Water and hydropower firms keep asking us for something that drives through their big concrete pipes and shows them the walls before anyone walks in. I want a radio-controlled tracked carrier with cameras, about 50 a year. The pipes are 4 m bore and it has to sit properly on the curved wall, but it also crosses flat concrete on the way in. It carries up to 300 kg of the customer's instruments under cover, takes 10 degree ramps with that load, gets over 40 mm ridges, does at least 2.5 km/h and works two hours on a charge. Make it 48 V, as their chargers are, with 3 kW of drive power in all. We need live pictures ahead and to both sides, each camera set by hand to at least 40 degrees up or down.

The body should be our 1200 x 800 size; tracks, lamps and cameras may stand out from it. For the access gates and the van, everything has to stay within 1400 long, 1100 wide and 1100 high, and under 450 kg without payload because of the tail lift. Expect rain, 35 °C and 100 mm of standing water on an even floor. The emergency stop must work without any software, and the machine should slow down and stop by itself when a person stands in its way.

Aim for a build cost of 12,000 euros, and don't sink more than a few thousand into tooling. We're an ordinary machine builder: machining, sheet metal, welding, painting, 3D printing and electronics assembly in house, with outside firms for castings, forgings, mouldings, extrusions, gears and heat treatment.

**Design reasoning**

**What the pipe and the load ask for**

I plan for 372 kg empty, so 672 kg loaded, or 6,590 N. Spread over eight road wheels that is 824 N each, and 456 N empty. On a ridge a few wheels carry most of it, so I size the running gear for 3,300 N on one wheel, half the loaded machine.

The ramp sets the torque. With 5 % rolling resistance, 6,590 × (sin 10° + 0.05) = 1,474 N, or 737 N a track. On a sprocket of 115 mm pitch radius that is 85 N m.

**Tracks that lean to fit the bore**

With the tracks' soles about 403 mm from the centreline, the wall of a 4 m pipe slopes by asin(403/2000) = 11.6°. Upright tracks would stand there on their outer edges, with a 29 mm gap across the 140 mm of lugs. So both hull walls lean in by 12° toward the top, and everything bolted to them leans too. The price is paid on flat floors, where the machine stands on its inner lugs.

The rubber tracks are 180 mm wide, and the machine spans 975 mm at their feet. Tracks of 250 mm would bring that to about 1,112 mm, too wide for the gate.

**A hull that carries everything from inside**

Floor and nose are folded from 3 mm S235 and the walls are 3 mm S355. A 10 mm side frame behind each wall takes the wheel loads, and three 40 mm square tubes tie the two frames together. An outer frame would support the wheel posts at both ends, but it would have to come off for every wheel or track change. I let the posts stand out from the wall instead.

Each post is 30 mm 42CrMo4 and sits 35 mm deep in a turned nut, which is welded through wall and frame. With both discs of a wheel loaded, the strut's post is the worst: 3,300 N at the wheel becomes 7,700 N in the strut at full bump, 88 mm from the nut. 7,700 × 88 / 2,650 mm³ = 256 MPa, well inside what quenched and tempered bar takes.

**Ridges and a steady picture**

Wheels bolted to the frame would lift the whole hull over each ridge. Each road wheel, a pair of discs, therefore hangs on a trailing arm with 50 mm of travel and a bought coil-over strut, whose rubber buffer takes the last 14 mm. The spring is preloaded to 7 mm × 175 N/mm = 1,225 N, and the levers are 44 and 84 mm, so a wheel leaves its top stop at 640 N. Empty, the machine rides on the stops; with an even load, it sags by about 4 mm.

Rising wheels slacken the track, by an estimated 70 mm if all of them are fully up. An idler fixed by a screw can't follow that. Ours hangs on a crank that a coil spring pushes forward by a plunger. A hollow screw guides the plunger, stops it in reverse and is advanced as the track wears.

**Drives across a narrow hull**

The 3 kW is split into two 48 V motors of 1.5 kW, and the machine steers by their speed difference. Motor and brake are 225 mm long, while each half of the hull has 232 mm inside the frame at sprocket height. An in-line gearbox doesn't fit, so a stock 40:1 worm reducer turns the motor lengthwise. It gives 4.8 N m × 40 × 0.73 = 140 N m, with 280 N m at peak, against the 85 N m of the ramp. At 3000 rpm the sprocket makes 75 turns a minute of 720 mm each: 3.2 km/h.

The sprocket overhangs its flanged bearing by 61 mm. At peak torque the track pulls 2,440 N, which bends the 35 mm shaft at 35 MPa in the bearing. The sprocket's 30 mm seat is the weakest place: counted as 22 mm because of its two keyways, it is twisted at about 135 MPa and bent at 80, which 42CrMo4 takes. A spring-applied 8 N m brake on each motor holds on slopes; the loaded ramp asks for about 1.6 N m there.

**Batteries, cooling and leads**

Four 12 V, 52 Ah lead-acid blocks give 2.5 kWh and weigh 58 kg. Lithium would save much of that mass, but the limit of 450 kg doesn't need it and the cost aim speaks against it. The blocks sit low in the hull, with the drivers on an aluminium shelf above them.

Air enters the equipment box through louvres, goes down two 100 x 50 ducts whose mouths stand 177 mm above the deck, and leaves by two fans in the tail. The signal leads use the same ducts, so no lead passes through the deck cover. The leads of the cameras arch over the roof into their glands, with slack for the whole tilt.

One contact of the stop button feeds the contactor and both brakes, the other enables the drivers. Pressing it cuts the drives twice without software. One lidar on the front of the box and one on its rear, beside the louvres, each give the controller a slow-down zone and a stop zone.

**A floor for 300 kg**

The payload stands on a 4 mm cover with five 25 mm square tubes under it, strapped to four eyes on the deck. Even if only two tubes share it, 1,470 N over 372 mm between screws bends each at about 110 MPa. Over the last 18 mm to each screw the plate carries alone: 735 × 18 on a strip 60 mm wide makes 83 MPa. Box and lid are folded from 1.5 and 2 mm sheet.

**Making fifty a year without dies**

Hull, box, arms and brackets are laser cut, and folded where they need it. Louvred panels come off the turret punch. Pins, posts and sleeves are turned.

One wheel disc serves as road wheel, idler and carrier roller, so a single pattern covers 24 a machine and 1,200 a year. I have it sand cast: a solid blank weighs 3.9 kg and the disc about 1.4 kg. The sprockets are sand cast too, then broached and hardened. Tracks, struts, motors, reducers, bearings and electric units are bought.

**Assembly and service**

The hull is welded in a fixture; then the seats are honed and the threads tapped, so that weld distortion doesn't move them. Fans and gear motors go in through the hatch, followed by shafts and sprockets, idlers, arms with their wheels, and the tracks. Nose controls, batteries and power shelf come next, then the deck cover, the box and the lid with its cameras. For the batteries, the lid comes off and the deck cover lifts out rear end first, followed by the power shelf and the clamp bars.

**Check against the brief**

- 4 m pipe: met, 12° against 11.6°.
- Body 1200 x 800: met, 1194 x 800 without tracks, lamps and cameras, but with the lidar at the tail.
- Envelope of 1400 x 1100 x 1100: met, about 1247 x 975 x 970 with a camera tilted right up.
- Mass under 450 kg: to be tested. A sum over all pieces comes to about 372 kg.
- 300 kg payload: met by calculation. With both discs of a wheel loaded, the worst post sees 256 MPa. A stone under the inner disc alone in the pipe is what strains the arm's plate: 3,300 N there bends it with 7,700 × 30 + 3,300 × 18 = 290,000 N mm, or about 360 MPa, at which S355 yields. So that plate is cut from S690, which costs more but yields at 690 MPa, and is welded with little heat to keep its strength. Its fillet round the 35 mm pivot tube, counted on one side only and with a 3.5 mm throat, takes the same bending at about 86 MPa.
- 48 V and 3 kW: met, with four 12 V blocks in series and two 1.5 kW motors. 2.5 km/h: met, 3.2 at rated motor speed.
- 10° ramp: met for torque. Downhill with full payload I estimate that it tips forward at 16 to 19°; to be tested. Missed for an emergency stop on the way down: if it tips at 16°, the machine may brake there at no more than 9.81 × (tan 16° × cos 10° − sin 10°) = 1.07 m/s², and the 8 N m brakes can exceed that. Brakes and flywheel mass must be worked out for a gentler emergency stop, which takes at least 0.4 m from full speed.
- 40 mm ridges: to be tested; the travel is 50 mm.
- 100 mm of water: met for the hull on an even floor, with the belly at 134 mm loaded. The wheel hubs dip in, and their seals are to be tested.
- Two hours: to be tested. Emptied that fast, lead-acid blocks give perhaps 70 % of their rated charge, which allows about 0.9 kW on average.
- Cameras: met, one looks ahead and one to each side, with 45° of tilt each way against the 40° asked. The radio's range in a pipe is to be tested.
- Emergency stop without software: met by the wiring for the button on the nose. Missed for a stop by radio: the receiver has only a serial output, so that stop passes through the controller's software. It needs a receiver with safety relay contacts in both of the button's circuits.
- Stopping for a person: to be tested for someone standing, ahead and in reverse. With a lidar at the front alone, the machine would back up blind. Missed for someone kneeling or lying: both lidars scan one plane about 650 mm up and miss anything lower. Places low enough for both, yet within the body's 1200 mm, have to be worked out; whether they then stop falsely at the foot of a ramp has to be tested.
- Rain and 35 °C: to be tested. I estimate that the cooling air warms by 22 K at rated load.
- Build and tooling cost: not costed. Quotes for bought parts, castings and patterns have to be summed against the 12,000 euros and the tooling limit. Lead-acid blocks, stock worm reducers, one wheel casting and folded sheet serve it.

Weak spots remain. Turning on the spot with full payload takes an estimated 190 N m, above the rated torque and below the peak. How long motors and reducers bear that has to be worked out before release. In reverse more than 42 mm of track may hang slack, which is enough for a tooth to jump, so the steep tooth flanks have to keep the track on. They may not manage it alone, so each sprocket needs a keeper that stops the track from lifting off. The brakes have no hand release and the worms hardly run backward, so a dead machine must be lifted or dragged. Deep in a pipe that won't do: a way to uncouple the sprockets from the worms has to be designed.

The model that follows doesn't yet have the gentler stop, the low places for the lidars, the radio's stop relay, the track keepers or the means to free a dead machine. All of them hold up its release.

design.py (build123d, millimetres) builds the pieces and their assembly, and ends with product, the parts list, where each made piece names the folder of its shop programs. Its other words: bodies: what moves as one, the first standing still; joins: how the copies of a body hold; joints: a tree, each at 0 in the pose drawn; stops: copies that meet at the end of a range; loops: pins that close a linkage; couples: gears, screws, belts and cables; followers: pushed along until they touch; springs: their two ends; cables: drawn only; order: each copy with the way it comes from, and how far; show: about six seconds of the product at work; bends: pressed aside as the other moves; carries: the load of its use; yearly: how many are made in a year; spec: the ratings, loads, sizes and flows of such a product; drives: what moves each axis; tools: tool points with their payload. Part 1 of 4:

FILE: design.py
"""Tracked camera robot, 1200 x 800: a welded hull whose walls lean in by 12 degrees, two sprung rubber tracks on those walls, and an equipment box.

The nose points to -y and the robot's left is +x. On each wall, u points outward, square to it, and v runs up it from the line of the road wheels.
"""

import math

from build123d import *


# ---------------------------------------------------------------- sheet
SKIN_T, BOX_T, HULL_T = 1.5, 2, 3  # covers; box frame and brackets; hull and fenders
BEND_R = {SKIN_T: 1.5, BOX_T: 2, HULL_T: 4}  # inside radius for each thickness
SEAM, CORNER_RELIEF = 0.2, 0.8  # gap at a welded corner; flat between a bend and a corner's tab
CLEAR = {3: 3.4, 4: 4.5, 5: 5.5, 6: 6.6, 8: 9, 10: 11}  # clearance holes
CLINCH = {3: (4.2, 6.3, 1.5), 4: (5.4, 7.9, 2), 5: (6.4, 8.7, 2), 6: (8.7, 11, 4)}  # self-clinching nuts: hole, body, height

# ---------------------------------------------------------------- hull
CAMBER = 12
SIN, COS = math.sin(math.radians(CAMBER)), math.cos(math.radians(CAMBER))
DECK_Z, BELLY_Z, DECK_HALF = 500, 138, 198
NOSE_Y, NOSE_Z, BROW_Y = -600, 415, -450  # the nose deck falls from the brow to the nose
CHIN_Z, CHIN_Y = 215, -520
FLOOR_SEAM_Y = -470
TAIL_Y, TAIL_CHAMFER = 545, 55
HATCH_HALF, HATCH_FRONT, HATCH_REAR = 174, -340, 470
HATCH_MID = (HATCH_FRONT + HATCH_REAR) / 2
WALL_T, FRAME_T = 3, 10
FRAME_U = -WALL_T - FRAME_T  # inner face of the side frame
FENDER_HALF, FENDER_REAR, FENDER_TIP = 400, 530, (572, 433)
SKIRT_DEPTH = 22
CROSS, CROSS_WALL, CROSS_R, CROSS_YS = 40, 3, 6, (-305, -79, 147)
COVER_LAP, COVER_T = 24, 4
GASKET_T, GASKET_STOP = 2.5, (6.4, 12, 1.6)  # the cover seats on a washer at each screw, which leaves the foam squeezed by 36 %
BEAMS, BEAM_PITCH, BEAM_HALF = 5, 150, 168  # they carry the payload across the hatch, from screw to screw
BEAM_YS = [HATCH_MID + (k - BEAMS // 2) * BEAM_PITCH for k in range(BEAMS)]
RIM_SCREWS = [(side * (HATCH_HALF + COVER_LAP / 2), y) for side in (1, -1) for y in (HATCH_FRONT + 12, *BEAM_YS, HATCH_REAR - 12)]
END_SCREWS = [(x, y) for y in (HATCH_FRONT - COVER_LAP / 2, HATCH_REAR + COVER_LAP / 2) for x in (-65, 65)]
COVER_SCREWS = RIM_SCREWS + END_SCREWS
COVER_Z = DECK_Z + GASKET_STOP[2] + COVER_T
DRAIN_D, DRAIN_YS = 8, (-440, -190, 60, 470)  # one in each bay between the cross members
RISER, RISER_WALL, RISER_R, RISER_H, RISER_X, RISER_Y = (100, 50), 2, 4, 180, 59, -399  # two ducts take the leads and the cooling air down into the hull
EYE_PLATE_T, EYE_PLATE_L, EYE_PLATE_RISE, EYE_PLATE_R, EYE_PLATE_HOLE, EYE_PLATE_TENON = 8, 70, 26, 23, 24, 30
LASHING_X, LASHING_REACH, TOWING_X = 210, 240, 245  # four eyes over the walls, for the payload's straps and for a crane, and two under the tail

# ---------------------------------------------------------------- running gear
TRACK_W, TRACK_LINKS, TRACK_PITCH, TRACK_U = 180, 34, 72, 100  # rubber track 180 x 72 x 34, and its middle
CARCASS, CORD, LUG_H, LUG_REACH, LUG_STAGGER, HORN_H = 16, 8, 16, 70, 18, 20
WHEEL_D, RIM_W, RIM_T, DISC_GAP = 140, 22, 9, 74
SINK = 0.4  # the wheels press so far into the rubber
WEB_Z, WEB_T, HUB_D, HUB_H = 9, 8, 68, 32
SPOKES, SPOKE_W, WINDOW_R = 6, 13, (40, 55)
DRAFT = 2
BEARING_BORE, BEARING_OD, BEARING_W, BEARING_Z, LIP_D = 20, 47, 18, 3, 40  # 4204, and its place in the disc; its two rows keep the disc upright
BEARING_SEAT = BEARING_OD - 0.02  # N7, as the outer ring turns under the load
CLIP_GROOVE, CLIP_SLOT, CLIP_T = 49.5, 1.85, 1.75  # DIN 472 47 x 1.75
CAP_H, CAP_GROOVE, CAP_GROOVE_W, CAP_GROOVE_Z = 8, 48, 1.6, 25.5  # the hub cap's bead snaps into this groove
BEARING_IN = DISC_GAP / 2 + BEARING_Z  # the bearings' faces from the track's middle
BEARING_OUT = BEARING_IN + BEARING_W
FIRST_WHEEL_Y, WHEEL_PITCH = -305, 195
ROAD_YS = [FIRST_WHEEL_Y + k * WHEEL_PITCH for k in range(4)]
PAYLOAD_Y = sum(ROAD_YS) / len(ROAD_YS)
PIVOT, EYE, STRUT_TOP = (-84, 114), (-34, 2), (-42, 152)  # from each road wheel; at full bump the front arm's bosses clear the track's horns by 3.6
WHEEL_TRAVEL = 50
ARM_T, ARM_GAP = 10, 50
ARM_HALF = ARM_GAP / 2 + ARM_T
TUBE_D, TUBE_L, SLEEVE_D, SLEEVE_BORE = 35, 50, 28, BEARING_BORE + 0.03  # pivot tube and axle sleeve
TUBE_U = TRACK_U - ARM_GAP / 2 + 3 - TUBE_L / 2  # the pivot lies inboard of the strut
BUSH_BORE, BUSH_OD, BUSH_L, BUSH_FLANGE, BUSH_T = PIVOT_BUSH = 25, 28, 21.5, 35, 1.5
BUSH_GRIP = 0.04  # a wrapped bush is sold so much over its H7 seat
RUN, FLOAT = 0.05, 0.2  # play of a journal on its diameter, and at each end
SLIP = 0.02  # a seat that a bearing or hub slides onto
PINCH = 0.3  # an axle ends so far inside what its end screw clamps
POST_D, POST_FLATS, POST_FLATS_L = 30, 27, 12  # the shank of posts and carrier axles, and its spanner flats
POST_SEAT_U, POST_THREAD, POST_THREAD_L = -23, 16, 22  # the shank stands 35 deep in its nut, and the thread only keeps it there
NUT_FLANGE, NUT_FLANGE_U, NUT_PILOT, NUT_STEM, NUT_FLOOR, NUT_RELIEF = 45, 12, 40, 28, 6, (17, 4)  # the nut's pilot goes through wall and frame
EYE_SPACER_D, EYE_W, EYE_BORE, STRUT_BOLT, STRUT_BOLT_HOLE = 22, 24, 16, 10, 10.2
COUNTERSINK = {10: 22.4}  # ISO 10642
SPRING_OD, SPRING_WIRE, SPRING_TURNS, SPRING_TOP, SPRING_L = 44, 8, 5, 31, 90
IDLER, CARRIER, DRIVE = (-450, 186), (-215, 230), (387, 190)
SPACER_D, SPACER_NECK_U, SPACER_BORE = 36, 34, 20.5
SLIDE_T, SLIDE_H, SLIDE_FRONT, SLIDE_REAR = 5, 64, 110, 55  # the tension plate
SLIDE_SCREWS = [(-75, -18), (44, -21)]  # from the idler
CRANK_R, CRANK_LEAN, CRANK_FORE, CRANK_BACK = 45, 15, 52, 17  # the idler hangs so far aft of its crank's shaft, and swings so far each way
CRANK_U, CRANK_T, CRANK_BOSS_R, HEEL, HEEL_R = 7, 20, 23, (16, 8), 21  # the plunger pushes on the heel
CRANK_BUSH, CRANK_TUBE_D, CRANK_PILOT, CRANK_TUBE_L = (30, 34, 26, 42, 2), 45, 42, 60
CRANK_BEVEL = 6  # the weld between shaft and crank fills this bevel on the shaft's outer end
IDLER_HEAD, IDLER_GRIP, IDLER_PINCH = (28, 6), 0.05, 1.5  # the axle is pressed into the crank, and its head runs in the tension plate's slot
JACK_D, JACK_PITCH, JACK_BORE, JACK_HEAD, JACK_RUNOUT, JACK_U, JACK_V = 20, 2.5, 12.2, (30, 8), 4, 22, 189  # the hollow tension screw
JACK_GAP, JACK_TRAVEL, JACK_NUT = 3, 14, (30, 10)  # it is set so far behind the plunger's washer, and has so far to go as the track wears
TOMMY_D, TOMMY_DEPTH = 5, 6  # a hole for a tommy bar in each flat of its head, where the carrier roller leaves no room for a spanner
PLUNGER_D, PLUNGER_L, PLUNGER_HEAD_H, PLUNGER_THREAD_L, PLUNGER_WASHER = 12, 200, 7.5, 36, (13, 32, 3)
RECOIL_WIRE, RECOIL_OD, RECOIL_TURNS, RECOIL_L, RECOIL_FREE = 4, 32, 14, 82, 152  # 8.5 N/mm: 340 N in the track as drawn, 150 N with the idler right forward
LUG_T, LUG_W, LUG_OUT, LUG_TENON = 20, 40, 42, 22
TEETH, SPROCKET_OD, SPROCKET_T, TOOTH_ROOT, TOOTH_TIP = 10, 252, 18, 27, 18  # steep flanks, which a slack track doesn't climb in reverse
SPROCKET_ROOT_R = TEETH * TRACK_PITCH / 2 / math.pi - CORD
SPROCKET_HUB_D, SPROCKET_HUB, SPROCKET_BORE = 56, (-34, 26), 30
SPROCKET_HOLES, SPROCKET_HOLE_D, SPROCKET_HOLE_R = 5, 44, 66
END_WASHER_D, END_WASHER_T = 56, 5
PEDESTAL, PEDESTAL_T, PEDESTAL_BORE = (164, 112), 20, 72  # the block that carries the sprocket's bearing
AXLE_Z = (WHEEL_D / 2 - SINK + CARCASS + LUG_H) * COS - (TRACK_U - LUG_REACH) * SIN  # v = 0 on the wall, with the inner lugs on the floor

# ---------------------------------------------------------------- drive
RATIO, WORM_CENTRES, REDUCER_HALF, REDUCER_FACE, REDUCER_INPUT = 40, 75, 86, 57, 112  # NMRV 075
REDUCER_BORE, REDUCER_LENGTH, REDUCER_SPIGOT, REDUCER_PCD, REDUCER_TAPPED = 28, 120, 95, 115, 14
REDUCER_U = FRAME_U - REDUCER_FACE
MOTOR_SQUARE, MOTOR_L, MOTOR_FLANGE_T, MOTOR_PCD, MOTOR_SPIGOT, MOTOR_SHAFT, MOTOR_TAIL = 110, 175, 12, 130, 95, 19, 19
MOTOR_BOX, MOTOR_BOX_Z = (45, 24, 50), 15 - MOTOR_L
BRAKE_D, BRAKE_L, BRAKE_PCD, BRAKE_FLANGE = 103, 49.8, 90, 7  # the disc rubs on the brake's own steel flange, as the motor's tail is aluminium
UNIT_BORE, UNIT_BOLTS, UNIT_FLANGE_T, UNIT_MIDDLE, SET_SCREW = 35, 130, 15, 19, (8, 6)  # two-bolt flange bearing UCFL207
KEY_W, KEY_H, KEY_DEPTH, HUB_KEYWAY = 8, 7, 4, 3.3  # DIN 6885 A
KEY_L, REDUCER_KEY_L = 56, 100  # at 280 N m their flanks bear 86 MPa (two keys in the sprocket) and 72 MPa
SHAFT_START = REDUCER_U - REDUCER_LENGTH / 2 + PINCH
SHAFT_END = TRACK_U + SPROCKET_HUB[1] - PINCH
KEY_SEATS = [(REDUCER_U, REDUCER_BORE, REDUCER_KEY_L, 0), *((TRACK_U + sum(SPROCKET_HUB) / 2, SPROCKET_BORE, KEY_L, turn) for turn in (0, 180))]  # middle, seat, length, angle

# ---------------------------------------------------------------- box
BOX_HALF, BOX_FRONT, BOX_REAR, BOX_Z, BOX_FLANGE = 297, -456, 530, 760, 28
BOX_MID = (BOX_FRONT + BOX_REAR) / 2
COAMING = 12  # the top flanges turn up again, all round under the lid
APRON, FOOT_W = 34, 38  # the front's foot on the nose deck; the sides' feet on the fenders
FOOT_SCREW_X, FOOT_SCREW_YS = 325, (BOX_MID - 470, BOX_MID, BOX_MID + 470)
PANEL_STANDOFF, PANEL_MARGIN, PANEL_SCREW_INSET = 18, 5, 13
PANEL_X = BOX_HALF - BOX_T + PANEL_STANDOFF  # a side panel's inner face
PANEL_L, PANEL_H, PANEL_Z = BOX_REAR - BOX_FRONT, BOX_Z - DECK_Z - 2 * PANEL_MARGIN, (DECK_Z + BOX_Z) / 2
PANEL_SCREWS = [(a * (PANEL_L / 2 - PANEL_SCREW_INSET), b * (PANEL_H / 2 - PANEL_SCREW_INSET)) for a in (-1, 1) for b in (-1, 1)]
LOUVRES, LOUVRE_PITCH, LOUVRE, LOUVRE_Y, LOUVRE_Z = 5, 19, (76, 12, 5), -279, 596  # a louvre's length, width and height
SLIT_W, SLIT_Z = 3, 573  # a plain slit under them
RIM_GASKET_W, RIM_GAP = 8, 1.7  # a pan's rim stands so far off its wall, in foam that it squeezes by 32 %
VENT, VENT_COUNT, VENT_PITCH, VENT_Z = (90, 16, 10), (3, 6), (98, 22), 640  # 144 cm2 of louvres let the cooling air in at the box's rear, and as many out at the tail
GRILLE, GRILLE_Z, FAN_X = (330, 184), 310, 65
FAN_SIZE, FAN_T, FAN_PITCH, FAN_BORE, FAN_HUB, FAN_FLANGE = 120, 38, 105, 115.6, 54, 5
TIER_REAR, ROOF_Z, LID_Z = -42, 875, 785
RIB_W, RIB_DEPTH, RIB_END, RIB_YS = 40, 30, 9, (148, 338)  # two channels stiffen the rear cover
LID_SCREW_Z, TIER_SCREW_Y, LID_SCREW_Y = 774, -412, 48
LID_SCREW_X = 200
LID_LUG = 22
LIDAR_Z, LIDAR_Y, LIDAR_W, LIDAR_H, LIDAR_HEAD_H = 597, -35, 56, 38, 47
SHELF_HALF, SHELF_L, SHELF_DROP, SHELF_TAB = 29, 64, 42, 50
SHELF_SCREWS = [(x, z) for x in (-41, 41) for z in (-16, -34)]
LIDAR_SCREW_X, LIDAR_LEAD, TAIL_LIDAR_X = 15, (59, 609), -200  # the second lidar stands beside the rear louvres
CAMERA_W, CAMERA_H, CAMERA_RISE, CAMERA_SCREW_R, CAMERA_TILT = 66, 48, 45, 13.5, 45
BRACKET_W, BRACKET_R, BRACKET_SCREW_X = 30, 21, 17
FRONT_CAMERA, LEFT_CAMERA = (-85, -430), (263, -165)
OUTRIGGER_Y, OUTRIGGER_Z, OUTRIGGER_REACH = -260, 848, 55
GLAND_HOLE, GLAND_H = 12.2, 21  # cable gland M12 x 1.5
ROOF_LEADS = [(FRONT_CAMERA[0] - 35, FRONT_CAMERA[1] + 90), (LEFT_CAMERA[0] - 110, LEFT_CAMERA[1] + 70), (-BOX_HALF + 50, OUTRIGGER_Y)]
LOOP_RISES, LOOP_R, LOOP_REACH = (64, 60, 57), 22, 55  # each camera's lead runs back and arches over the roof into its gland, with slack for the whole tilt
AERIALS = [(-80, -80), (80, -80)]

# ---------------------------------------------------------------- nose
LAMP_X, LAMP_Z, LAMP_Y, LAMP_W, LAMP_H, LAMP_RISE = 137, 300, -27, 102, 80, 31
LAMP_SHELF_HALF, LAMP_SHELF_L, GUSSET_L, GUSSET_H, PAD_T = 26, 52, 30, 40, 2
PAD_STOP = (8.4, 16, 1.6)  # the lamp is bolted down on this washer, which leaves the pad squeezed by 20 %
STIRRUP_W, STIRRUP_BOLT_Z = 32, 20
LAMP_LEAD_Z, LAMP_LEAD_HOLE = 345, 8
BUTTON, STOP, GAUGE, PILOT, SOCKET = (-154, 90), (-97, 85), (0, 81), (67, 83), (136, 88)  # across, and up the nose deck from its edge
GAUGE_BODY, SOCKET_BARREL, SOCKET_FLANGE = (56, 32), 36, (68, 74)
SOCKET_SCREWS = [(x, y) for x in (-26, 26) for y in (-28, 28)]

# ---------------------------------------------------------------- electrics
BATTERY, BATTERY_GAP, POLE_Y, POLE_D, TRAY_H = (135, 224, 178), 3, 92, 18, 22
TRAY_Z = BELLY_Z + HULL_T + CROSS
BATTERY_Z = TRAY_Z + BOX_T
BATTERY_MID = sum(CROSS_YS[:2]) / 2
BAR, BAR_WALL, BAR_R, TIE_X, TIE_L, POWER_HALF, POWER_L, POWER_T = 25, 2, 3, 152, 240, 166, 410, 5
BAR_Z = BATTERY_Z + BATTERY[2]
POWER_Z = BAR_Z + BAR + POWER_T
FOOT_T = 3  # the mounting feet of the bought electric units
DRIVER_SCREWS = [(x, y) for x in (-40, 40) for y in (-78, 78)]
DRIVERS, DRIVER_BODY = [(80, -208), (-80, -208)], (110, 128, 42)
CONTACTOR, FUSE, CONVERTER, MINUS_POST = (60, -20), (-62, -15), (0, -358), (0, -106)
CONTACTOR_SCREWS, FUSE_SCREWS, CONVERTER_SCREWS, POST_SCREWS = ([(-x, 0), (x, 0)] for x in (36, 56, 46, 24))
CONTACTOR_BODY, FUSE_BODY, CONVERTER_BODY, STUD_D, STUD_H = (54, 44, 40), (94, 34, 30), (74, 74, 32), 14, 14
AUX_FUSE, AUX_FUSE_BODY, AUX_FUSE_SCREWS, AUX_STUD_Y, AUX_STUD_D = (0, -250), (20, 44, 40), [(0, -30), (0, 30)], 12, 8
PRECHARGE, PRECHARGE_BODY, PRECHARGE_STUD_X = (0, -165), (40, 44, 40), 12
CONTACTOR_STUD_X, ISOLATOR_STUD_X, ISOLATOR_BODY_L = 15, 11, 40
PLUG_D, PLUG_L = 10, 8  # the plugs on a unit stand at (x, z, end): -1 on its front face, 1 on its rear
DRIVER_PLUGS = [*((x, 24, 1) for x in (-45, -27, -9, 9, 27, 45)), (0, 24, -1)]  # minus, plus, three phases, Hall sensors; control
CONVERTER_PLUGS = [*((x, 12, -1) for x in (-30, -18, -6, 6, 18, 30)), (24, 22, 1), (-24, 22, 1)]  # enable, gauge, minus, plus, pilot lamp, 24 V; two fans
FUSE_PLUGS, COIL_PLUGS = [(30, 22, 1), (-28, 22, 1), (-40, 22, 1)], [(18, 14, -1)]  # battery, isolator, charging socket
SENDER_PLUGS = [*((x, 20, -1) for x in (-22, 0, 22)), (-22, 20, 1), (22, 20, 1)]  # three cameras; board, aerial
RECEIVER_PLUGS, MOTOR_PLUGS = [(20, 12, 1), (-20, 12, 1)], (-16.5, -5.5, 5.5, 16.5)  # board, aerial
ISOLATOR_Z, ISOLATOR_NECK, ISOLATOR_SCREW_X = 440, 24, 26
CONTROL_Y, CONTROL_L, CONTROL_LIP, CONTROL_Z = -305, 160, 16, BOX_Z + COAMING  # the shelf of board and radios, up in the tier
BOARD, BOARD_SIZE, BOARD_T, BOARD_RISE, BOARD_HOLE = (0, CONTROL_Y), (240, 110), 1.6, 12, 3.2
BOARD_SCREWS = [(x, y) for x in (-115, 0, 115) for y in (-50, 50)]
TERMINALS = {"supply": (38, -1), "stop": (-18, -1), "left lamp": (100, -1), "right lamp": (-100, -1), "left driver": (77, -1), "right driver": (-77, -1),  # x, and the front or rear edge
             "left brake": (54, -1), "right brake": (-54, -1), "contactor": (18, -1), "precharge": (-38, -1), "sender": (95, 1), "receiver": (-95, 1), "lidar": (60, 1), "tail lidar": (-60, 1)}
RECEIVER, SENDER, RADIO_SCREWS = (-200, CONTROL_Y), (200, CONTROL_Y), [(-42, 0), (42, 0)]
RECEIVER_BODY, SENDER_BODY = (70, 50, 22), (70, 110, 36)

MIN, MAX, MID = Align.MIN, Align.MAX, Align.CENTER
STANDING, HANGING = (MID, MID, MIN), (MID, MID, MAX)
SIDES = (1, -1)  # left, right
UP, DOWN, FORE, AFT = (0, 0, 1), (0, 0, -1), (0, -1, 0), (0, 1, 0)


# ================================================================ places on the hull
def half_width(z):
    """The outside of a leaning wall at height z."""
    return DECK_HALF + (DECK_Z - z) * SIN / COS


def outward(side):
    return Vector(side * COS, 0, SIN)


def on_wall(side, y, v, u):
    return Vector(side * half_width(AXLE_Z), y, AXLE_Z) + Vector(-side * SIN, 0, COS) * v + outward(side) * u


def wall_v(z, u):
    """The v at which height z is reached in the plane u."""
    return (z - AXLE_Z - u * SIN) / COS


def lying(side, at, u, t=0, turn=0):
    """A flat piece, drawn in y and v, that fills u to u + t on either side."""
    return Location(Plane(on_wall(side, *at, u if side > 0 else u + t), (0, 1, 0), outward(side) * side)) * Rot(0, 0, turn)


def pointing(side, at, u, way=1, turn=0):
    """A round piece whose axis points outward (way 1) or inward."""
    return Location(Plane(on_wall(side, *at, u), (0, 1, 0), outward(side) * way)) * Rot(0, 0, turn * side * way)


def facing(at, way):
    return Location(Plane(at, z_dir=way))


def beside(y, offset):
    return y + offset[0], offset[1]


def around(centre, spots):
    return [(centre[0] + x, centre[1] + y) for x, y in spots]


CRANK_ARM = (-CRANK_R * math.sin(math.radians(CRANK_LEAN)), CRANK_R * math.cos(math.radians(CRANK_LEAN)))  # from the idler to its crank's shaft
CRANK, = around(IDLER, [CRANK_ARM])
HEEL_Y = IDLER[0] + HEEL[0] + HEEL_R
PLUNGER_Y = HEEL_Y + PLUNGER_HEAD_H  # under the plunger's head
RECOIL_Y = PLUNGER_Y + PLUNGER_WASHER[2]
LUG_Y = RECOIL_Y + RECOIL_L
JACK_HEAD_Y = LUG_Y + LUG_T + JACK_NUT[1] + JACK_TRAVEL + JACK_RUNOUT
JACK_L = JACK_HEAD_Y - RECOIL_Y - JACK_GAP
SLOPE = math.degrees(math.atan2(DECK_Z - NOSE_Z, BROW_Y - NOSE_Y))
NOSE_DECK = Pos(0, NOSE_Y, NOSE_Z) * Rot(SLOPE, 0, 0)
FLIP = Rot(180, 0, 0)


# ================================================================ features of folded sheet
def edge(origin, off, up=(0, 0, 1)):
    """A plane on the sheet's underside at an edge: Y points off the edge, Z through the sheet."""
    return Plane(origin, Vector(off).cross(Vector(up)), up)


def bend_axis(root, t, angle):
    return Axis(root.from_local_coords((0, 0, t + BEND_R[t] if angle > 0 else -BEND_R[t])), root.x_dir * math.copysign(1, angle))


def past_bend(root, t, angle, length=0):
    """The plane in which the sheet runs on after a bend at root; a positive angle folds toward Z."""
    axis = bend_axis(root, t, angle)
    turned = lambda way: way.rotate(axis, abs(angle))
    origin = Vector(Vertex(root.origin).rotate(axis, abs(angle)).center())
    through = turned(root.origin + root.z_dir) - turned(root.origin)
    return Plane(origin + through.cross(root.x_dir) * length, root.x_dir, through)


def flange(root, x0, x1, t, angle, leg):
    """A bend from x0 to x1 along root's edge, and the leg after it: a length, or an outline."""
    with BuildPart() as folded:
        with BuildSketch(Plane(root.from_local_coords(((x0 + x1) / 2, 0, t / 2)), root.x_dir, root.y_dir)):
            Rectangle(x1 - x0, t)
        revolve(axis=bend_axis(root, t, angle), revolution_arc=abs(angle))
        run = past_bend(root, t, angle)
        with BuildSketch(run):
            if isinstance(leg, Sketch):
                add(leg)
            else:
                Polygon(*(leg if isinstance(leg, list) else [(x0, 0), (x1, 0), (x1, leg), (x0, leg)]), align=None)
        extrude(amount=t, dir=run.z_dir)
    return folded.part


def strip(corners, spans, t):
    """A strip folded about lines along X. One face runs through the corners (y, z), the metal lies to their left, and spans gives its x from and to at each."""
    runs = [Vector(0, b[0] - a[0], b[1] - a[1]) for a, b in zip(corners, corners[1:])]
    angles = [math.degrees(math.atan2(a.cross(b).X, a.dot(b))) for a, b in zip(runs, runs[1:])]
    setbacks = [0, *((BEND_R[t] + t * (angle > 0)) * math.tan(math.radians(abs(angle) / 2)) for angle in angles), 0]
    lengths = [run.length - a - b for run, a, b in zip(runs, setbacks, setbacks[1:])]
    legs = [[(a[0], 0), (a[1], 0), (b[1], length), (b[0], length)] for a, b, length in zip(spans, spans[1:], lengths)]
    root = Plane((0, *corners[0]), (1, 0, 0), Vector(1, 0, 0).cross(runs[0]))
    with BuildPart() as folded:
        with BuildSketch(root):
            Polygon(*legs[0], align=None)
        extrude(amount=t)
        root = Plane(root.origin + root.y_dir * lengths[0], root.x_dir, root.z_dir)
        for angle, span, leg, length in zip(angles, spans[1:], legs[1:], lengths[1:]):
            add(flange(root, *span, t, angle, leg))
            root = past_bend(root, t, angle, length)
    return folded.part


def closing_leg(half, wide, length):
    """A pan's wall that widens past its bend, to close the corner."""
    side = [(half, 0), (half, CORNER_RELIEF), (wide, CORNER_RELIEF), (wide, length)]
    return side + [(-x, y) for x, y in reversed(side)]


def pan(width, length, depth, t, open_end=False):
    """A pan about the origin, underside of its face on z = 0 and walls down, depth over all. The walls at -y and +y cover the ends of the other two."""
    back = BEND_R[t] + t
    a, b, leg = width / 2 - back, length / 2 - back, depth - back
    front = -length / 2 if open_end else -b
    with BuildPart() as folded:
        with BuildSketch():
            Polygon((-a, front), (a, front), (a, b), (-a, b), align=None)
        extrude(amount=t)
        for way in (1,) if open_end else (1, -1):
            add(flange(edge((0, way * b, 0), (0, way, 0)), -a, a, t, -90, closing_leg(a, width / 2, leg)))
        for way in SIDES:
            ends = sorted((-way * front, -way * b))
            add(flange(edge((way * a, 0, 0), (way, 0, 0)), *ends, t, -90, leg))
    return folded.part


def drill(places, d, depth=12):
    """Round holes through the sheet at the given places."""
    with Locations(*places):
        Cylinder(d / 2, depth, mode=Mode.SUBTRACT)


def grid(count, pitch, centre=(0, 0)):
    return [(centre[0] + (i - (count[0] - 1) / 2) * pitch[0], centre[1] + (j - (count[1] - 1) / 2) * pitch[1]) for j in range(count[1]) for i in range(count[0])]


def half_section(points):
    """The half section (r, z) of a turned piece."""
    with BuildSketch(Plane.XZ) as section:
        Polygon(*points, align=None)
    return section.sketch


def steps(*seats, lead=0.5):
    """The (r, z) outline of seats (d, from, to) in a row along z, with a lead-in at each free edge."""
    points = []
    for k, (d, a, b) in enumerate(seats):
        r = d / 2
        points += [(r - lead, a), (r, a + lead)] if k == 0 or seats[k - 1][0] < d - 2 * lead else [(r, a)]
        points += [(r, b - lead), (r - lead, b)] if k == len(seats) - 1 or seats[k + 1][0] < d - 2 * lead else [(r, b)]
    return points


def bored(outline, bore, lead=0.5):
    """Closes a turned outline round a through bore with chamfered mouths."""
    low, high, r = outline[0][1], outline[-1][1], bore / 2
    return outline + [(r + lead, high), (r, high - lead), (r, low + lead), (r + lead, low)]


def solid(outline):
    return outline + [(0, outline[-1][1]), (0, outline[0][1])]


TAPPED = {8: (6.8, 18, 23), 10: (8.5, 19, 25), 12: (10.2, 23, 29)}  # blind threads in shaft ends: drill, thread depth, drilled depth


def tapped_end(size):
    """What drill and tap take from a shaft's end, from z = 0 down."""
    core, thread, depth = TAPPED[size]
    with BuildPart() as hole:
        revolve(half_section([(0, 0), (0, -depth - 0.3 * core), (core / 2, -depth), (core / 2, -thread), (size / 2, -thread), (size / 2, -0.5), (size / 2 + 0.5, 0)]), Axis.Z)
    return hole.part


# ================================================================ hull
NOSE_LINE = [(HATCH_FRONT, DECK_Z), (BROW_Y, DECK_Z), (NOSE_Y, NOSE_Z), (NOSE_Y, CHIN_Z), (CHIN_Y, BELLY_Z), (FLOOR_SEAM_Y, BELLY_Z)]
FLOOR_LINE = [(FLOOR_SEAM_Y, BELLY_Z), (TAIL_Y - TAIL_CHAMFER, BELLY_Z), (TAIL_Y, BELLY_Z + TAIL_CHAMFER), (TAIL_Y, DECK_Z), (HATCH_REAR, DECK_Z)]
FENDER_LINE = [FENDER_TIP, (FENDER_REAR, DECK_Z), (BROW_Y, DECK_Z), (NOSE_Y, NOSE_Z)]
POST_SPOTS = [beside(y, offset) for offset in (PIVOT, STRUT_TOP) for y in ROAD_YS] + [CARRIER]
PANEL_HOLE = 22.3  # standard hole of 22 mm control units
RISER_SPOTS = [(side * RISER_X, RISER_Y) for side in SIDES]
LASHING_EYES = [Location(Plane((side * LASHING_X, PAYLOAD_Y + way * LASHING_REACH, DECK_Z), AFT, (1, 0, 0))) for side in SIDES for way in (-1, 1)]
TOWING_EYES = [Location(Plane((side * TOWING_X, TAIL_Y - TAIL_CHAMFER / 2, BELLY_Z + TAIL_CHAMFER / 2), (0, 1, 1), (-1, 0, 0))) for side in SIDES]
FANS = [Location(Plane((side * FAN_X, TAIL_Y - HULL_T, GRILLE_Z), (1, 0, 0), FORE)) for side in SIDES]
FAN_SCREWS = grid((2, 2), (FAN_PITCH, FAN_PITCH))
AT_GRILLE = Location(Plane((0, TAIL_Y - HULL_T + PANEL_STANDOFF, GRILLE_Z), (-1, 0, 0), AFT))
GRILLE_SCREWS = grid((2, 2), [size - 2 * PANEL_SCREW_INSET for size in GRILLE])


def eye_mortises(places):
    with Locations(*places):
        Box(EYE_PLATE_TENON + 2 * SEAM, 3 * HULL_T, EYE_PLATE_T + 2 * SEAM, mode=Mode.SUBTRACT)


def hull_spans(line):
    return [(-half_width(z), half_width(z)) for _, z in line]


def make_nose_plate():
    with BuildPart() as nose:
        add(strip(NOSE_LINE, hull_spans(NOSE_LINE), HULL_T))
        with Locations(NOSE_DECK):
            drill([BUTTON, STOP], PANEL_HOLE)
            drill([PILOT], 12.2)
            drill([SOCKET], SOCKET_BARREL + 1)
            drill(around(SOCKET, SOCKET_SCREWS), CLEAR[4])
            with Locations(GAUGE):
                Box(GAUGE_BODY[0] + 0.6, GAUGE_BODY[1] + 0.6, 4 * HULL_T, mode=Mode.SUBTRACT)
        drill([facing((side * LAMP_X, NOSE_Y, LAMP_LEAD_Z), (0, 1, 0)) for side in SIDES], LAMP_LEAD_HOLE)
        drill([(x, y, DECK_Z) for x, y in END_SCREWS[:2]], CLINCH[6][0])
        with BuildSketch(Plane.XY.offset(DECK_Z)), Locations(*RISER_SPOTS):
            RectangleRounded(RISER[0] + 2 * SEAM, RISER[1] + 2 * SEAM, RISER_R + SEAM)
        extrude(amount=-HULL_T, mode=Mode.SUBTRACT)
    return nose.part


def make_floor_plate():
    with BuildPart() as floor:
        add(strip(FLOOR_LINE, hull_spans(FLOOR_LINE), HULL_T))
        drill([facing((0, TAIL_Y, ISOLATOR_Z), (0, 1, 0))], ISOLATOR_NECK + 1)
        drill([facing((side * ISOLATOR_SCREW_X, TAIL_Y, ISOLATOR_Z), (0, 1, 0)) for side in SIDES], CLEAR[5])
        drill([(x, y, DECK_Z) for x, y in END_SCREWS[2:]], CLINCH[6][0])
        drill([(0, y, BELLY_Z) for y in DRAIN_YS], DRAIN_D)
        drill(FANS, FAN_BORE)
        drill([fan * Pos(*spot) for fan in FANS for spot in FAN_SCREWS], CLEAR[5] + 0.5)
        drill([AT_GRILLE * Pos(*spot, -PANEL_STANDOFF) for spot in GRILLE_SCREWS], CLINCH[6][0])
        eye_mortises(TOWING_EYES)
    return floor.part


def wall_holes():
    """What wall and side frame both have: the lug's mortise and the holes of frame nuts, crank tube, reducer screws and bearing bolts."""
    with BuildSketch() as holes:
        with Locations(CRANK):
            Circle(CRANK_PILOT / 2 + SEAM / 2)
        with Locations((LUG_Y + LUG_T / 2, JACK_V)):
            Rectangle(LUG_T + 2 * SEAM, LUG_TENON + 2 * SEAM)
        with Locations(*POST_SPOTS):
            Circle(NUT_PILOT / 2 + SEAM / 2)
        with Locations(DRIVE):
            with PolarLocations(REDUCER_PCD / 2, 4, 45):
                Circle(CLEAR[8] / 2)
            with GridLocations(UNIT_BOLTS, 0, 2, 1):
                Circle(14 / 2)  # the tap runs out here
    return holes.sketch


def make_hull_side():
    with BuildSketch() as room:
        Polygon(*NOSE_LINE[1:-1], *FLOOR_LINE[1:-1], align=None)
        offset(amount=-HULL_T, kind=Kind.INTERSECTION)
    middle = (DECK_Z + BELLY_Z) / 2
    corners = [(p.X, wall_v(p.Y, 0 if p.Y > middle else -WALL_T)) for p in (e.start_point() for e in room.wire().order_edges())]
    with BuildPart() as wall:
        with BuildSketch() as outline:
            Polygon(*corners, align=None)
            fillet(outline.vertices(), BEND_R[HULL_T] + 2)
            add(wall_holes(), mode=Mode.SUBTRACT)
            with Locations(DRIVE):
                Circle(UNIT_BORE / 2 + 5, mode=Mode.SUBTRACT)
            with Locations(*around(IDLER, SLIDE_SCREWS)):
                Circle(CLEAR[8] / 2, mode=Mode.SUBTRACT)
        extrude(amount=WALL_T, dir=(0, 0, 1))
    return wall.part


def make_side_frame():
    with BuildPart() as frame:
        with BuildSketch() as outline:
            Polygon((-400, 70), (-335, 54), (175, 54), (320, 112), (476, 112), (476, 268), (310, 268), (255, 194), (-130, 194), (-185, 270), (-245, 270), (-285, 218),
                    (-400, 218), (-435, 268), (-490, 268), (-545, 180), (-545, 150), align=None)
            fillet(outline.vertices(), 20)
            add(wall_holes(), mode=Mode.SUBTRACT)
            with Locations(DRIVE):
                Circle(REDUCER_SPIGOT / 2 + 0.15, mode=Mode.SUBTRACT)
            with Locations(*around(IDLER, SLIDE_SCREWS)):
                Circle(8 / 2, mode=Mode.SUBTRACT)  # tapped
            with Locations(*[(y + 42, 128) for y in ROAD_YS[:-1]]):
                RectangleRounded(76, 68, 24, mode=Mode.SUBTRACT)
        extrude(amount=FRAME_T)
    return frame.part


NUT_END_U = POST_SEAT_U - POST_THREAD_L
FRAME_NUT = steps((NUT_STEM, NUT_END_U, POST_SEAT_U - NUT_FLOOR), (NUT_PILOT, POST_SEAT_U - NUT_FLOOR, 0), (NUT_FLANGE, 0, NUT_FLANGE_U), lead=1)
NUT_BORE = POST_D + SLIP


def make_frame_nut():
    """Along u. Its flange seats on the wall; it is welded there and behind the frame."""
    r, relief, thread_r = NUT_BORE / 2, NUT_RELIEF[0] / 2, POST_THREAD / 2
    with BuildPart() as nut:
        revolve(half_section(FRAME_NUT + [(r + 1, NUT_FLANGE_U), (r, NUT_FLANGE_U - 1), (r, POST_SEAT_U), (relief, POST_SEAT_U), (relief, POST_SEAT_U - NUT_RELIEF[1]),
                                          (thread_r, POST_SEAT_U - NUT_RELIEF[1]), (thread_r, NUT_END_U + 0.5), (thread_r + 0.5, NUT_END_U)]), Axis.Z)
    return nut.part


CRANK_FACE_U = CRANK_U - FLOAT - CRANK_BUSH[4]
CRANK_TUBE = steps((CRANK_TUBE_D, CRANK_FACE_U - CRANK_TUBE_L, FRAME_U), (CRANK_PILOT, FRAME_U, CRANK_FACE_U))


def make_crank_tube():
    with BuildPart() as tube:
        revolve(half_section(bored(CRANK_TUBE, CRANK_BUSH[1], CRANK_BUSH[4])), Axis.Z)  # the chamfers clear the radius under the bushes' flanges
    return tube.part


def make_pedestal():
    with BuildPart() as pedestal:
        with BuildSketch():
            RectangleRounded(*PEDESTAL, 6)
            Circle(PEDESTAL_BORE / 2, mode=Mode.SUBTRACT)
            with PolarLocations(REDUCER_PCD / 2, 4, 45):
                Circle(CLEAR[8] / 2, mode=Mode.SUBTRACT)
            with GridLocations(UNIT_BOLTS, 0, 2, 1):
                Circle(12 / 2, mode=Mode.SUBTRACT)  # tapped
        extrude(amount=PEDESTAL_T)
    return pedestal.part


def make_eye_plate():
    """It stands on y = 0, with its tenon through the sheet, and is welded on both sides."""
    with BuildPart() as plate:
        with BuildSketch():
            with BuildLine():
                add(loop_lines([((EYE_PLATE_L / 2 - 6, 0), 6), ((0, EYE_PLATE_RISE), EYE_PLATE_R), ((6 - EYE_PLATE_L / 2, 0), 6)]))
            make_face()
            Rectangle(2 * EYE_PLATE_L, EYE_PLATE_L, align=(MID, MAX), mode=Mode.SUBTRACT)
            Rectangle(EYE_PLATE_TENON, HULL_T, align=(MID, MAX))
            with Locations((0, EYE_PLATE_RISE)):
                Circle(EYE_PLATE_HOLE / 2, mode=Mode.SUBTRACT)
        extrude(amount=EYE_PLATE_T / 2, both=True)
    return plate.part


def make_riser():
    with BuildPart() as riser:
        with BuildSketch():
            RectangleRounded(*RISER, RISER_R)
            RectangleRounded(RISER[0] - 2 * RISER_WALL, RISER[1] - 2 * RISER_WALL, RISER_R - RISER_WALL, mode=Mode.SUBTRACT)
        extrude(amount=RISER_H)
    return riser.part


def square_tube(size, wall, r):
    with BuildSketch(Plane.YZ) as section:
        RectangleRounded(size, size, r)
        RectangleRounded(size - 2 * wall, size - 2 * wall, r - wall, mode=Mode.SUBTRACT)
    return section.sketch


CROSS_HALF = half_width(TRAY_Z - CROSS / 2) + FRAME_U / COS


def make_cross_member():
    with BuildPart() as member:
        extrude(square_tube(CROSS, CROSS_WALL, CROSS_R), amount=CROSS_HALF + CROSS, both=True)
        for side in SIDES:
            split(bisect_by=Plane((side * CROSS_HALF, 0, 0), z_dir=outward(side)), keep=Keep.BOTTOM)
        drill([(side * TIE_X, 0, CROSS / 2) for side in SIDES], CLEAR[8])  # under the tie rods' nuts; they also vent the tube
    return member.part


FENDER_SCREWS = [(x, y) for x, y in RIM_SCREWS if x > 0] + [(FOOT_SCREW_X, y) for y in FOOT_SCREW_YS]


def make_left_fender():
    inner = [half_width(z) + gap for (_, z), gap in zip(FENDER_LINE, (1.5, 1.5, SEAM, 0.8))]
    with BuildPart() as fender:
        add(strip(FENDER_LINE, [(x, FENDER_HALF - HULL_T) for x in inner], HULL_T))
        with Locations((HATCH_HALF, HATCH_FRONT + SEAM, DECK_Z)):  # the rim of the hatch
            Box(2 * COVER_LAP, HATCH_REAR - HATCH_FRONT - 2 * SEAM, HULL_T, align=(MIN, MIN, MAX))
        drill([(x, y, DECK_Z) for x, y in FENDER_SCREWS], CLINCH[6][0])
        eye_mortises(LASHING_EYES[:2])
    return fender.part


def make_right_fender():
    with BuildPart() as fender:
        add(mirror(make_left_fender(), Plane.YZ, mode=Mode.PRIVATE))
    return fender.part


def make_fender_skirt():
    low = DECK_Z - SKIRT_DEPTH
    with BuildPart() as skirt:
        with BuildSketch() as outline:
            Polygon(*FENDER_LINE, (NOSE_Y + 2, NOSE_Z - 4), (NOSE_Y + 14, NOSE_Z - 4), (BROW_Y + 38, low), (FENDER_REAR - 22, low), (FENDER_TIP[0] - 6, FENDER_TIP[1] - 3), align=None)
            fillet(outline.vertices().group_by(Axis.Y)[-1], BEND_R[HULL_T] + HULL_T)
        extrude(amount=HULL_T)
    return skirt.part


def make_tension_lug():
    with BuildPart() as lug:
        with BuildSketch() as outline:
            Rectangle(LUG_W, LUG_OUT, align=(MID, MIN))
            fillet(outline.vertices().group_by(Axis.Y)[-1], 12)
            with Locations((0, FRAME_U - 6)):  # its tenon is welded inside the hull
                Rectangle(LUG_TENON, JACK_U - FRAME_U, align=(MID, MIN))
            with Locations((0, JACK_U)):
                Circle(JACK_D / 2, mode=Mode.SUBTRACT)  # tapped
        extrude(amount=LUG_T)
    return lug.part


def gusset(side, length, height, tip, heel):
    """The outline of a shelf's cheek: deep at the wall, shallow at the front."""
    return [(side * x, y) for x, y in ((0, 0), (length, 0), (length, tip), (heel, height), (0, height))]


def make_lamp_shelf():
    back = BEND_R[HULL_T] + HULL_T
    half = LAMP_SHELF_HALF - back
    with BuildPart() as shelf:
        with BuildSketch(Plane.XY.offset(-HULL_T)) as top:
            Rectangle(2 * half, LAMP_SHELF_L, align=(MID, MAX))
            fillet(top.vertices().group_by(Axis.Y)[0], 4)
            with Locations((0, LAMP_Y)):
                Circle(CLEAR[8] / 2, mode=Mode.SUBTRACT)
        extrude(amount=HULL_T)
        for side in SIDES:
            add(flange(edge((side * half, 0, -HULL_T), (side, 0, 0)), *sorted((0, side * GUSSET_L)), HULL_T, -90, gusset(side, GUSSET_L, GUSSET_H - back, 6, 3)))
    return shelf.part


def make_lamp_pad():
    with BuildPart() as pad:
        with BuildSketch():
            with Locations((0, -LAMP_SHELF_L / 2 - 2)):
                RectangleRounded(2 * LAMP_SHELF_HALF, LAMP_SHELF_L - 2, 3)
            with Locations((0, LAMP_Y)):
                Circle(PAD_STOP[1] / 2 + 0.5, mode=Mode.SUBTRACT)
        extrude(amount=PAD_T)
    return pad.part


def hatch_outline(hole):
    with BuildSketch() as outline:
        with Locations((0, HATCH_MID)):
            RectangleRounded(2 * (HATCH_HALF + COVER_LAP), HATCH_REAR - HATCH_FRONT + 2 * COVER_LAP, 10)
        with Locations(*COVER_SCREWS):
            Circle(hole / 2, mode=Mode.SUBTRACT)
    return outline.sketch


RADIO_SPOTS = around(RECEIVER, RADIO_SCREWS) + around(SENDER, RADIO_SCREWS)
POWER_SPOTS = [spot for centre, screws in [*((driver, DRIVER_SCREWS) for driver in DRIVERS), (CONTACTOR, CONTACTOR_SCREWS), (FUSE, FUSE_SCREWS), (CONVERTER, CONVERTER_SCREWS), (MINUS_POST, POST_SCREWS), (AUX_FUSE, AUX_FUSE_SCREWS), (PRECHARGE, AUX_FUSE_SCREWS)]
               for spot in around(centre, screws)]
TIE_SPOTS = [(side * TIE_X, y) for y in CROSS_YS[:2] for side in SIDES]


def make_deck_cover():
    """The payload's floor. No lead passes through it, and it comes out through the open box, rear end first."""
    with BuildPart() as cover:
        extrude(hatch_outline(CLEAR[6] + 1), amount=COVER_T)
    return cover.part


def make_deck_beam():
    with BuildPart() as beam:
        extrude(square_tube(BAR, BAR_WALL, BAR_R), amount=BEAM_HALF, both=True)
    return beam.part


def make_deck_gasket():
    with BuildPart() as gasket:
        extrude(hatch_outline(GASKET_STOP[1] + 0.5), amount=GASKET_T)
        with BuildSketch():
            with Locations((0, HATCH_MID)):
                RectangleRounded(2 * HATCH_HALF, HATCH_REAR - HATCH_FRONT, 5)
        extrude(amount=GASKET_T, mode=Mode.SUBTRACT)
    return gasket.part


def make_battery_tray():
    a, b = (size + BATTERY_GAP / 2 + 0.5 - BEND_R[BOX_T] for size in BATTERY[:2])
    with BuildPart() as tray:
        Box(2 * a, 2 * b, BOX_T, align=STANDING)
        for way in SIDES:
            add(flange(edge((way * a, 0, 0), (way, 0, 0)), -b + 3, b - 3, BOX_T, 90, TRAY_H))
            add(flange(edge((0, way * b, 0), (0, way, 0)), -a + 3, a - 3, BOX_T, 90, TRAY_H))
        drill([(0, 0)], 12)  # drain
    return tray.part


def make_tray_divider():
    with BuildPart() as divider:
        add(strip([(-BOX_T / 2, BATTERY[1] - 5), (-BOX_T / 2, -BOX_T / 2), (BATTERY[0] - 5, -BOX_T / 2)], [(0, TRAY_H)] * 3, BOX_T))
    return divider.part


def make_clamp_bar():
    with BuildPart() as bar:
        extrude(square_tube(BAR, BAR_WALL, BAR_R), amount=POWER_HALF, both=True)
        drill([(side * TIE_X, 0) for side in SIDES], CLEAR[8], 2 * BAR)
    return bar.part


def make_power_shelf():
    with BuildPart() as shelf:
        with BuildSketch():
            with Locations((0, BATTERY_MID)):
                RectangleRounded(2 * POWER_HALF, POWER_L, 10)
        extrude(amount=POWER_T)
        drill(TIE_SPOTS, CLEAR[8])
        drill(POWER_SPOTS, 5)  # tapped
    return shelf.part


# ================================================================ box
def front_facing(x, z, y=BOX_FRONT):
    return facing((x, y, z), (0, -1, 0))


def top_flange(root, half, coaming):
    """A wall's top: a flange inward, and the coaming that turns up from it."""
    back = BEND_R[BOX_T] + BOX_T
    leg = BOX_FLANGE - 2 * back
    with BuildPart() as top:
        add(flange(root, -half, half, BOX_T, -90, leg))
        add(flange(past_bend(root, BOX_T, -90, leg), -coaming, coaming, BOX_T, 90, COAMING - BEND_R[BOX_T]))
    return top.part


COAMING_HALF = BOX_HALF - BOX_FLANGE + BOX_T

def make_box_front():
    y, slope = BOX_FRONT + BOX_T, math.radians(SLOPE)
    z = DECK_Z - (BROW_Y - y) * math.tan(slope)
    back = BEND_R[BOX_T] + BOX_T
    with BuildPart() as front:
        add(strip([(y - APRON * math.cos(slope), z - APRON * math.sin(slope)), (y, z), (y, BOX_Z - back)], [(-BOX_HALF, BOX_HALF)] * 3, BOX_T))
        fillet(front.edges().filter_by(GeomType.LINE).filter_by(lambda e: e.length < 2 * BOX_T and e.center().Y < y - APRON * 0.8), 8)
        add(top_flange(edge((0, y, BOX_Z - back), (0, 0, 1), (0, -1, 0)), BOX_HALF, COAMING_HALF))
        drill([front_facing(x, LIDAR_Z + z) for x, z in SHELF_SCREWS], CLINCH[5][0])
        drill([front_facing(*LIDAR_LEAD)], 20)
    return front.part


def louvre(size, t, lift):
    """The room under a louvre's hood (lift 0), or its outside (lift = the sheet); it opens toward -y."""
    length, width, height = size
    with BuildPart() as hood:
        with Locations(Pos(0, 0, lift) * Rot(90, 0, 0)):
            Wedge(length, height, width, height, width, length - height, width, align=(MID, MIN, MID))
        with Locations((0, 0, lift)):
            Box(length, width, t, align=HANGING)
    return hood.part


def louvres(places, size, t):
    with Locations(*places):
        add(louvre(size, t, t))
        add(louvre(size, t, 0), mode=Mode.SUBTRACT)


REAR_WALL = Plane((0, BOX_REAR - BOX_T, VENT_Z), (-1, 0, 0), AFT)
VENT_SPOTS = grid(VENT_COUNT, VENT_PITCH)
LIDAR_SHELVES = [Pos(0, BOX_FRONT, LIDAR_Z), Pos(TAIL_LIDAR_X, BOX_REAR, LIDAR_Z) * Rot(0, 0, 180)]
TAIL_SPOTS = [LIDAR_SHELVES[1] * facing((x, 0, z), FORE) for x, z in SHELF_SCREWS]
TAIL_LEAD = LIDAR_SHELVES[1] * facing((LIDAR_LEAD[0], 0, LIDAR_LEAD[1] - LIDAR_Z), FORE)


def make_plain_rear():
    back = BEND_R[BOX_T] + BOX_T
    with BuildPart() as rear:
        with Locations((0, BOX_REAR, DECK_Z)):
            Box(2 * BOX_HALF, BOX_T, BOX_Z - DECK_Z - back, align=(MID, MAX, MIN))
        add(top_flange(edge((0, BOX_REAR - BOX_T, BOX_Z - back), (0, 0, 1), (0, 1, 0)), BOX_HALF, COAMING_HALF))
        drill(TAIL_SPOTS, CLINCH[5][0])
        drill([TAIL_LEAD], 20)
    return rear.part


def make_box_rear():
    with BuildPart() as rear:
        add(make_plain_rear())
        louvres([REAR_WALL.location * Pos(*spot) for spot in VENT_SPOTS], VENT, BOX_T)
    return rear.part


def make_box_side():
    """About the middle of its foot: outside toward +x."""
    half, high, back = PANEL_L / 2 - BOX_T, BOX_Z - DECK_Z, BEND_R[BOX_T] + BOX_T
    with BuildPart() as wall:
        with BuildSketch(Plane.YZ.offset(-BOX_T)):
            with Locations((0, high / 2)):
                Rectangle(2 * half, high - 2 * back)
                with GridLocations(half - 15, 0, 2, 1):  # service windows
                    RectangleRounded(half - 65, high - 70, 15, mode=Mode.SUBTRACT)
                with Locations(*PANEL_SCREWS):
                    Circle(CLINCH[6][0] / 2, mode=Mode.SUBTRACT)
        extrude(amount=BOX_T)
        top = half + BOX_T - BOX_FLANGE - SEAM
        add(top_flange(edge((-BOX_T, 0, high - back), (0, 0, 1), (1, 0, 0)), top + back, top))
        add(flange(edge((-BOX_T, 0, back), (0, 0, -1), (1, 0, 0)), -half + 6, half - 6, BOX_T, 90, FOOT_W - BOX_T))
        drill([(FOOT_SCREW_X - BOX_HALF, y - BOX_MID) for y in FOOT_SCREW_YS], CLEAR[6] + 1)
    return wall.part


def make_lid_lug():
    with BuildPart() as lug:
        add(strip([(-LID_LUG, 0), (0, 0), (0, LID_LUG)], [(-12, 12)] * 3, BOX_T))
        drill([facing((0, 0, LID_SCREW_Z - BOX_Z), (0, 1, 0))], CLINCH[6][0])
    return lug.part


def make_control_shelf():
    """Its top on z = 0. It is welded between the coamings, clear of the payload and of any water on the deck."""
    half = BOX_HALF - BOX_FLANGE
    front, rear = CONTROL_Y - CONTROL_L / 2, CONTROL_Y + CONTROL_L / 2
    with BuildPart() as shelf:
        add(strip([(rear, -CONTROL_LIP), (rear, 0), (front, 0), (front, -CONTROL_LIP)], [(-half, half)] * 4, SKIN_T))
        drill(around(BOARD, BOARD_SCREWS), CLINCH[3][0])
        drill(RADIO_SPOTS, CLINCH[4][0])
    return shelf.part


LOUVRE_SPOTS = [(LOUVRE_Y - BOX_MID, LOUVRE_Z - PANEL_Z + k * LOUVRE_PITCH) for k in range(LOUVRES)]
SLIT = (LOUVRE_Y - BOX_MID, SLIT_Z - PANEL_Z)


def screwed_pan(size, screws, wall_t):
    """A pan that is screwed to standoffs in a wall wall_t thick."""
    with BuildPart() as panel:
        add(pan(*size, PANEL_STANDOFF - wall_t + SKIN_T - RIM_GAP, SKIN_T))
        drill(screws, CLEAR[6])
    return panel.part


def rim_gasket(size):
    with BuildPart() as gasket:
        with BuildSketch():
            Rectangle(*size)
            RectangleRounded(size[0] - 2 * RIM_GASKET_W, size[1] - 2 * RIM_GASKET_W, 3, mode=Mode.SUBTRACT)
        extrude(amount=GASKET_T)
    return gasket.part


def make_panel_gasket():
    with BuildPart() as gasket:
        add(rim_gasket((PANEL_L, PANEL_H)))
    return gasket.part


def make_grille_gasket():
    with BuildPart() as gasket:
        add(rim_gasket(GRILLE))
    return gasket.part


def make_tail_grille():
    with BuildPart() as grille:
        add(screwed_pan(GRILLE, GRILLE_SCREWS, HULL_T))
        louvres(VENT_SPOTS, VENT, SKIN_T)
    return grille.part


def make_left_panel():
    with BuildPart() as panel:
        add(screwed_pan((PANEL_L, PANEL_H), PANEL_SCREWS, BOX_T))
        louvres(LOUVRE_SPOTS, LOUVRE, SKIN_T)
        with Locations(SLIT):
            Box(LOUVRE[0], SLIT_W, 4 * SKIN_T, mode=Mode.SUBTRACT)
    return panel.part


def make_right_panel():
    with BuildPart() as panel:
        add(mirror(make_left_panel(), Plane.YZ, mode=Mode.PRIVATE))
    return panel.part


CAMERA_MOUNTS = [Pos(*FRONT_CAMERA, ROOF_Z), Pos(*LEFT_CAMERA, ROOF_Z) * Rot(0, 0, 90), Pos(-BOX_HALF, OUTRIGGER_Y, OUTRIGGER_Z) * Rot(0, -90, 0) * Rot(0, 0, 90)]
BRACKET_SPOTS = [mount * Pos(side * BRACKET_SCREW_X, 0, 0) for mount in CAMERA_MOUNTS for side in SIDES]
TIER_SCREW_SPOTS = [facing((side * BOX_HALF, TIER_SCREW_Y, LID_SCREW_Z), (side, 0, 0)) for side in SIDES]
LID_SCREW_SPOTS = [facing((side * BOX_HALF, LID_SCREW_Y, LID_SCREW_Z), (side, 0, 0)) for side in SIDES] + [facing((side * LID_SCREW_X, BOX_REAR, LID_SCREW_Z), (0, 1, 0)) for side in SIDES]


def make_upper_tier():
    with BuildPart() as tier:
        with Locations((0, (BOX_FRONT + TIER_REAR) / 2, ROOF_Z - SKIN_T)):
            add(pan(2 * BOX_HALF, TIER_REAR - BOX_FRONT, ROOF_Z - BOX_Z, SKIN_T))
        with Locations((0, TIER_REAR, BOX_Z)):  # under the rear cover, the rear wall is cut away over the coamings
            Box(2 * BOX_HALF - 20, 2 * SKIN_T, COAMING + 4, align=STANDING, mode=Mode.SUBTRACT)
        drill(TIER_SCREW_SPOTS, CLEAR[6])
        drill(BRACKET_SPOTS, CLINCH[5][0])
        drill([(x, y, ROOF_Z) for x, y in ROOF_LEADS + AERIALS], GLAND_HOLE)
    return tier.part


def make_rear_cover():
    """Its open end is welded to the tier all along, which makes the two one lid."""
    with BuildPart() as cover:
        with Locations((0, (TIER_REAR + BOX_REAR) / 2, LID_Z - SKIN_T)):
            add(pan(2 * BOX_HALF, BOX_REAR - TIER_REAR, LID_Z - BOX_Z, SKIN_T, open_end=True))
        drill(LID_SCREW_SPOTS, CLEAR[6])
    return cover.part


def make_cover_rib():
    """A channel with its back on z = 0; toward their ends its legs rise over the coamings."""
    back = BEND_R[SKIN_T] + SKIN_T
    half, over = BOX_HALF - back - SEAM, BOX_HALF - BOX_FLANGE - 4
    leg = [(half, 0), (half, RIB_END - back), (over, RIB_END - back), (over - 60, RIB_DEPTH - back)]
    with BuildPart() as rib:
        Box(2 * half, RIB_W - 2 * back, SKIN_T, align=HANGING)
        for way in SIDES:
            add(flange(edge((0, way * (RIB_W / 2 - back), -SKIN_T), (0, way, 0)), -half, half, SKIN_T, -90, leg + [(-x, y) for x, y in reversed(leg)]))
    return rib.part


def make_lidar_shelf():
    back = BEND_R[BOX_T] + BOX_T
    half, run, drop = SHELF_HALF - back, SHELF_L - back, SHELF_DROP - back
    with BuildPart() as shelf:
        with Locations((0, -back, 0)):
            Box(2 * half, run, BOX_T, align=(MID, MAX, MAX))
        for side in SIDES:
            add(flange(edge((side * half, -back, -BOX_T), (side, 0, 0)), *sorted((0, side * run)), BOX_T, -90, gusset(side, run, drop, 6, 6)))
            tab = edge((side * (SHELF_HALF - BOX_T), -back, 0), (0, 1, 0), (side, 0, 0))
            add(flange(tab, *sorted((side * 2 * back, side * SHELF_DROP)), BOX_T, 90, SHELF_TAB - SHELF_HALF - BOX_T))
        drill([facing((x, 0, z), (0, 1, 0)) for x, z in SHELF_SCREWS], CLEAR[5])
        drill([(side * LIDAR_SCREW_X, LIDAR_Y) for side in SIDES], CLEAR[4])
    return shelf.part


def bracket_leg(lean, rise, turn):
    """A leg with the pivot hole, and a curved slot for each clamp screw."""
    with BuildSketch() as leg:
        Polygon((-BRACKET_W / 2, 0), (BRACKET_W / 2, 0), (BRACKET_W / 2, 10), (-BRACKET_W / 2, 10), align=None)
        along = Vector(lean, rise - 10).normalized()
        across = Vector(along.Y, -along.X) * (BRACKET_W / 2)
        with BuildLine():
            Polyline((-BRACKET_W / 2, 10), (BRACKET_W / 2, 10), Vector(lean, rise) + across, Vector(lean, rise) - across, close=True)
        make_face()
        with Locations((lean, rise)):
            Circle(BRACKET_R)
            Circle(CLEAR[4] / 2, mode=Mode.SUBTRACT)
        for middle in (turn + 90, turn - 90):
            SlotArc(CenterArc((lean, rise), CAMERA_SCREW_R, middle - CAMERA_TILT + 1, 2 * CAMERA_TILT - 2), CLEAR[4], mode=Mode.SUBTRACT)
    return leg.sketch
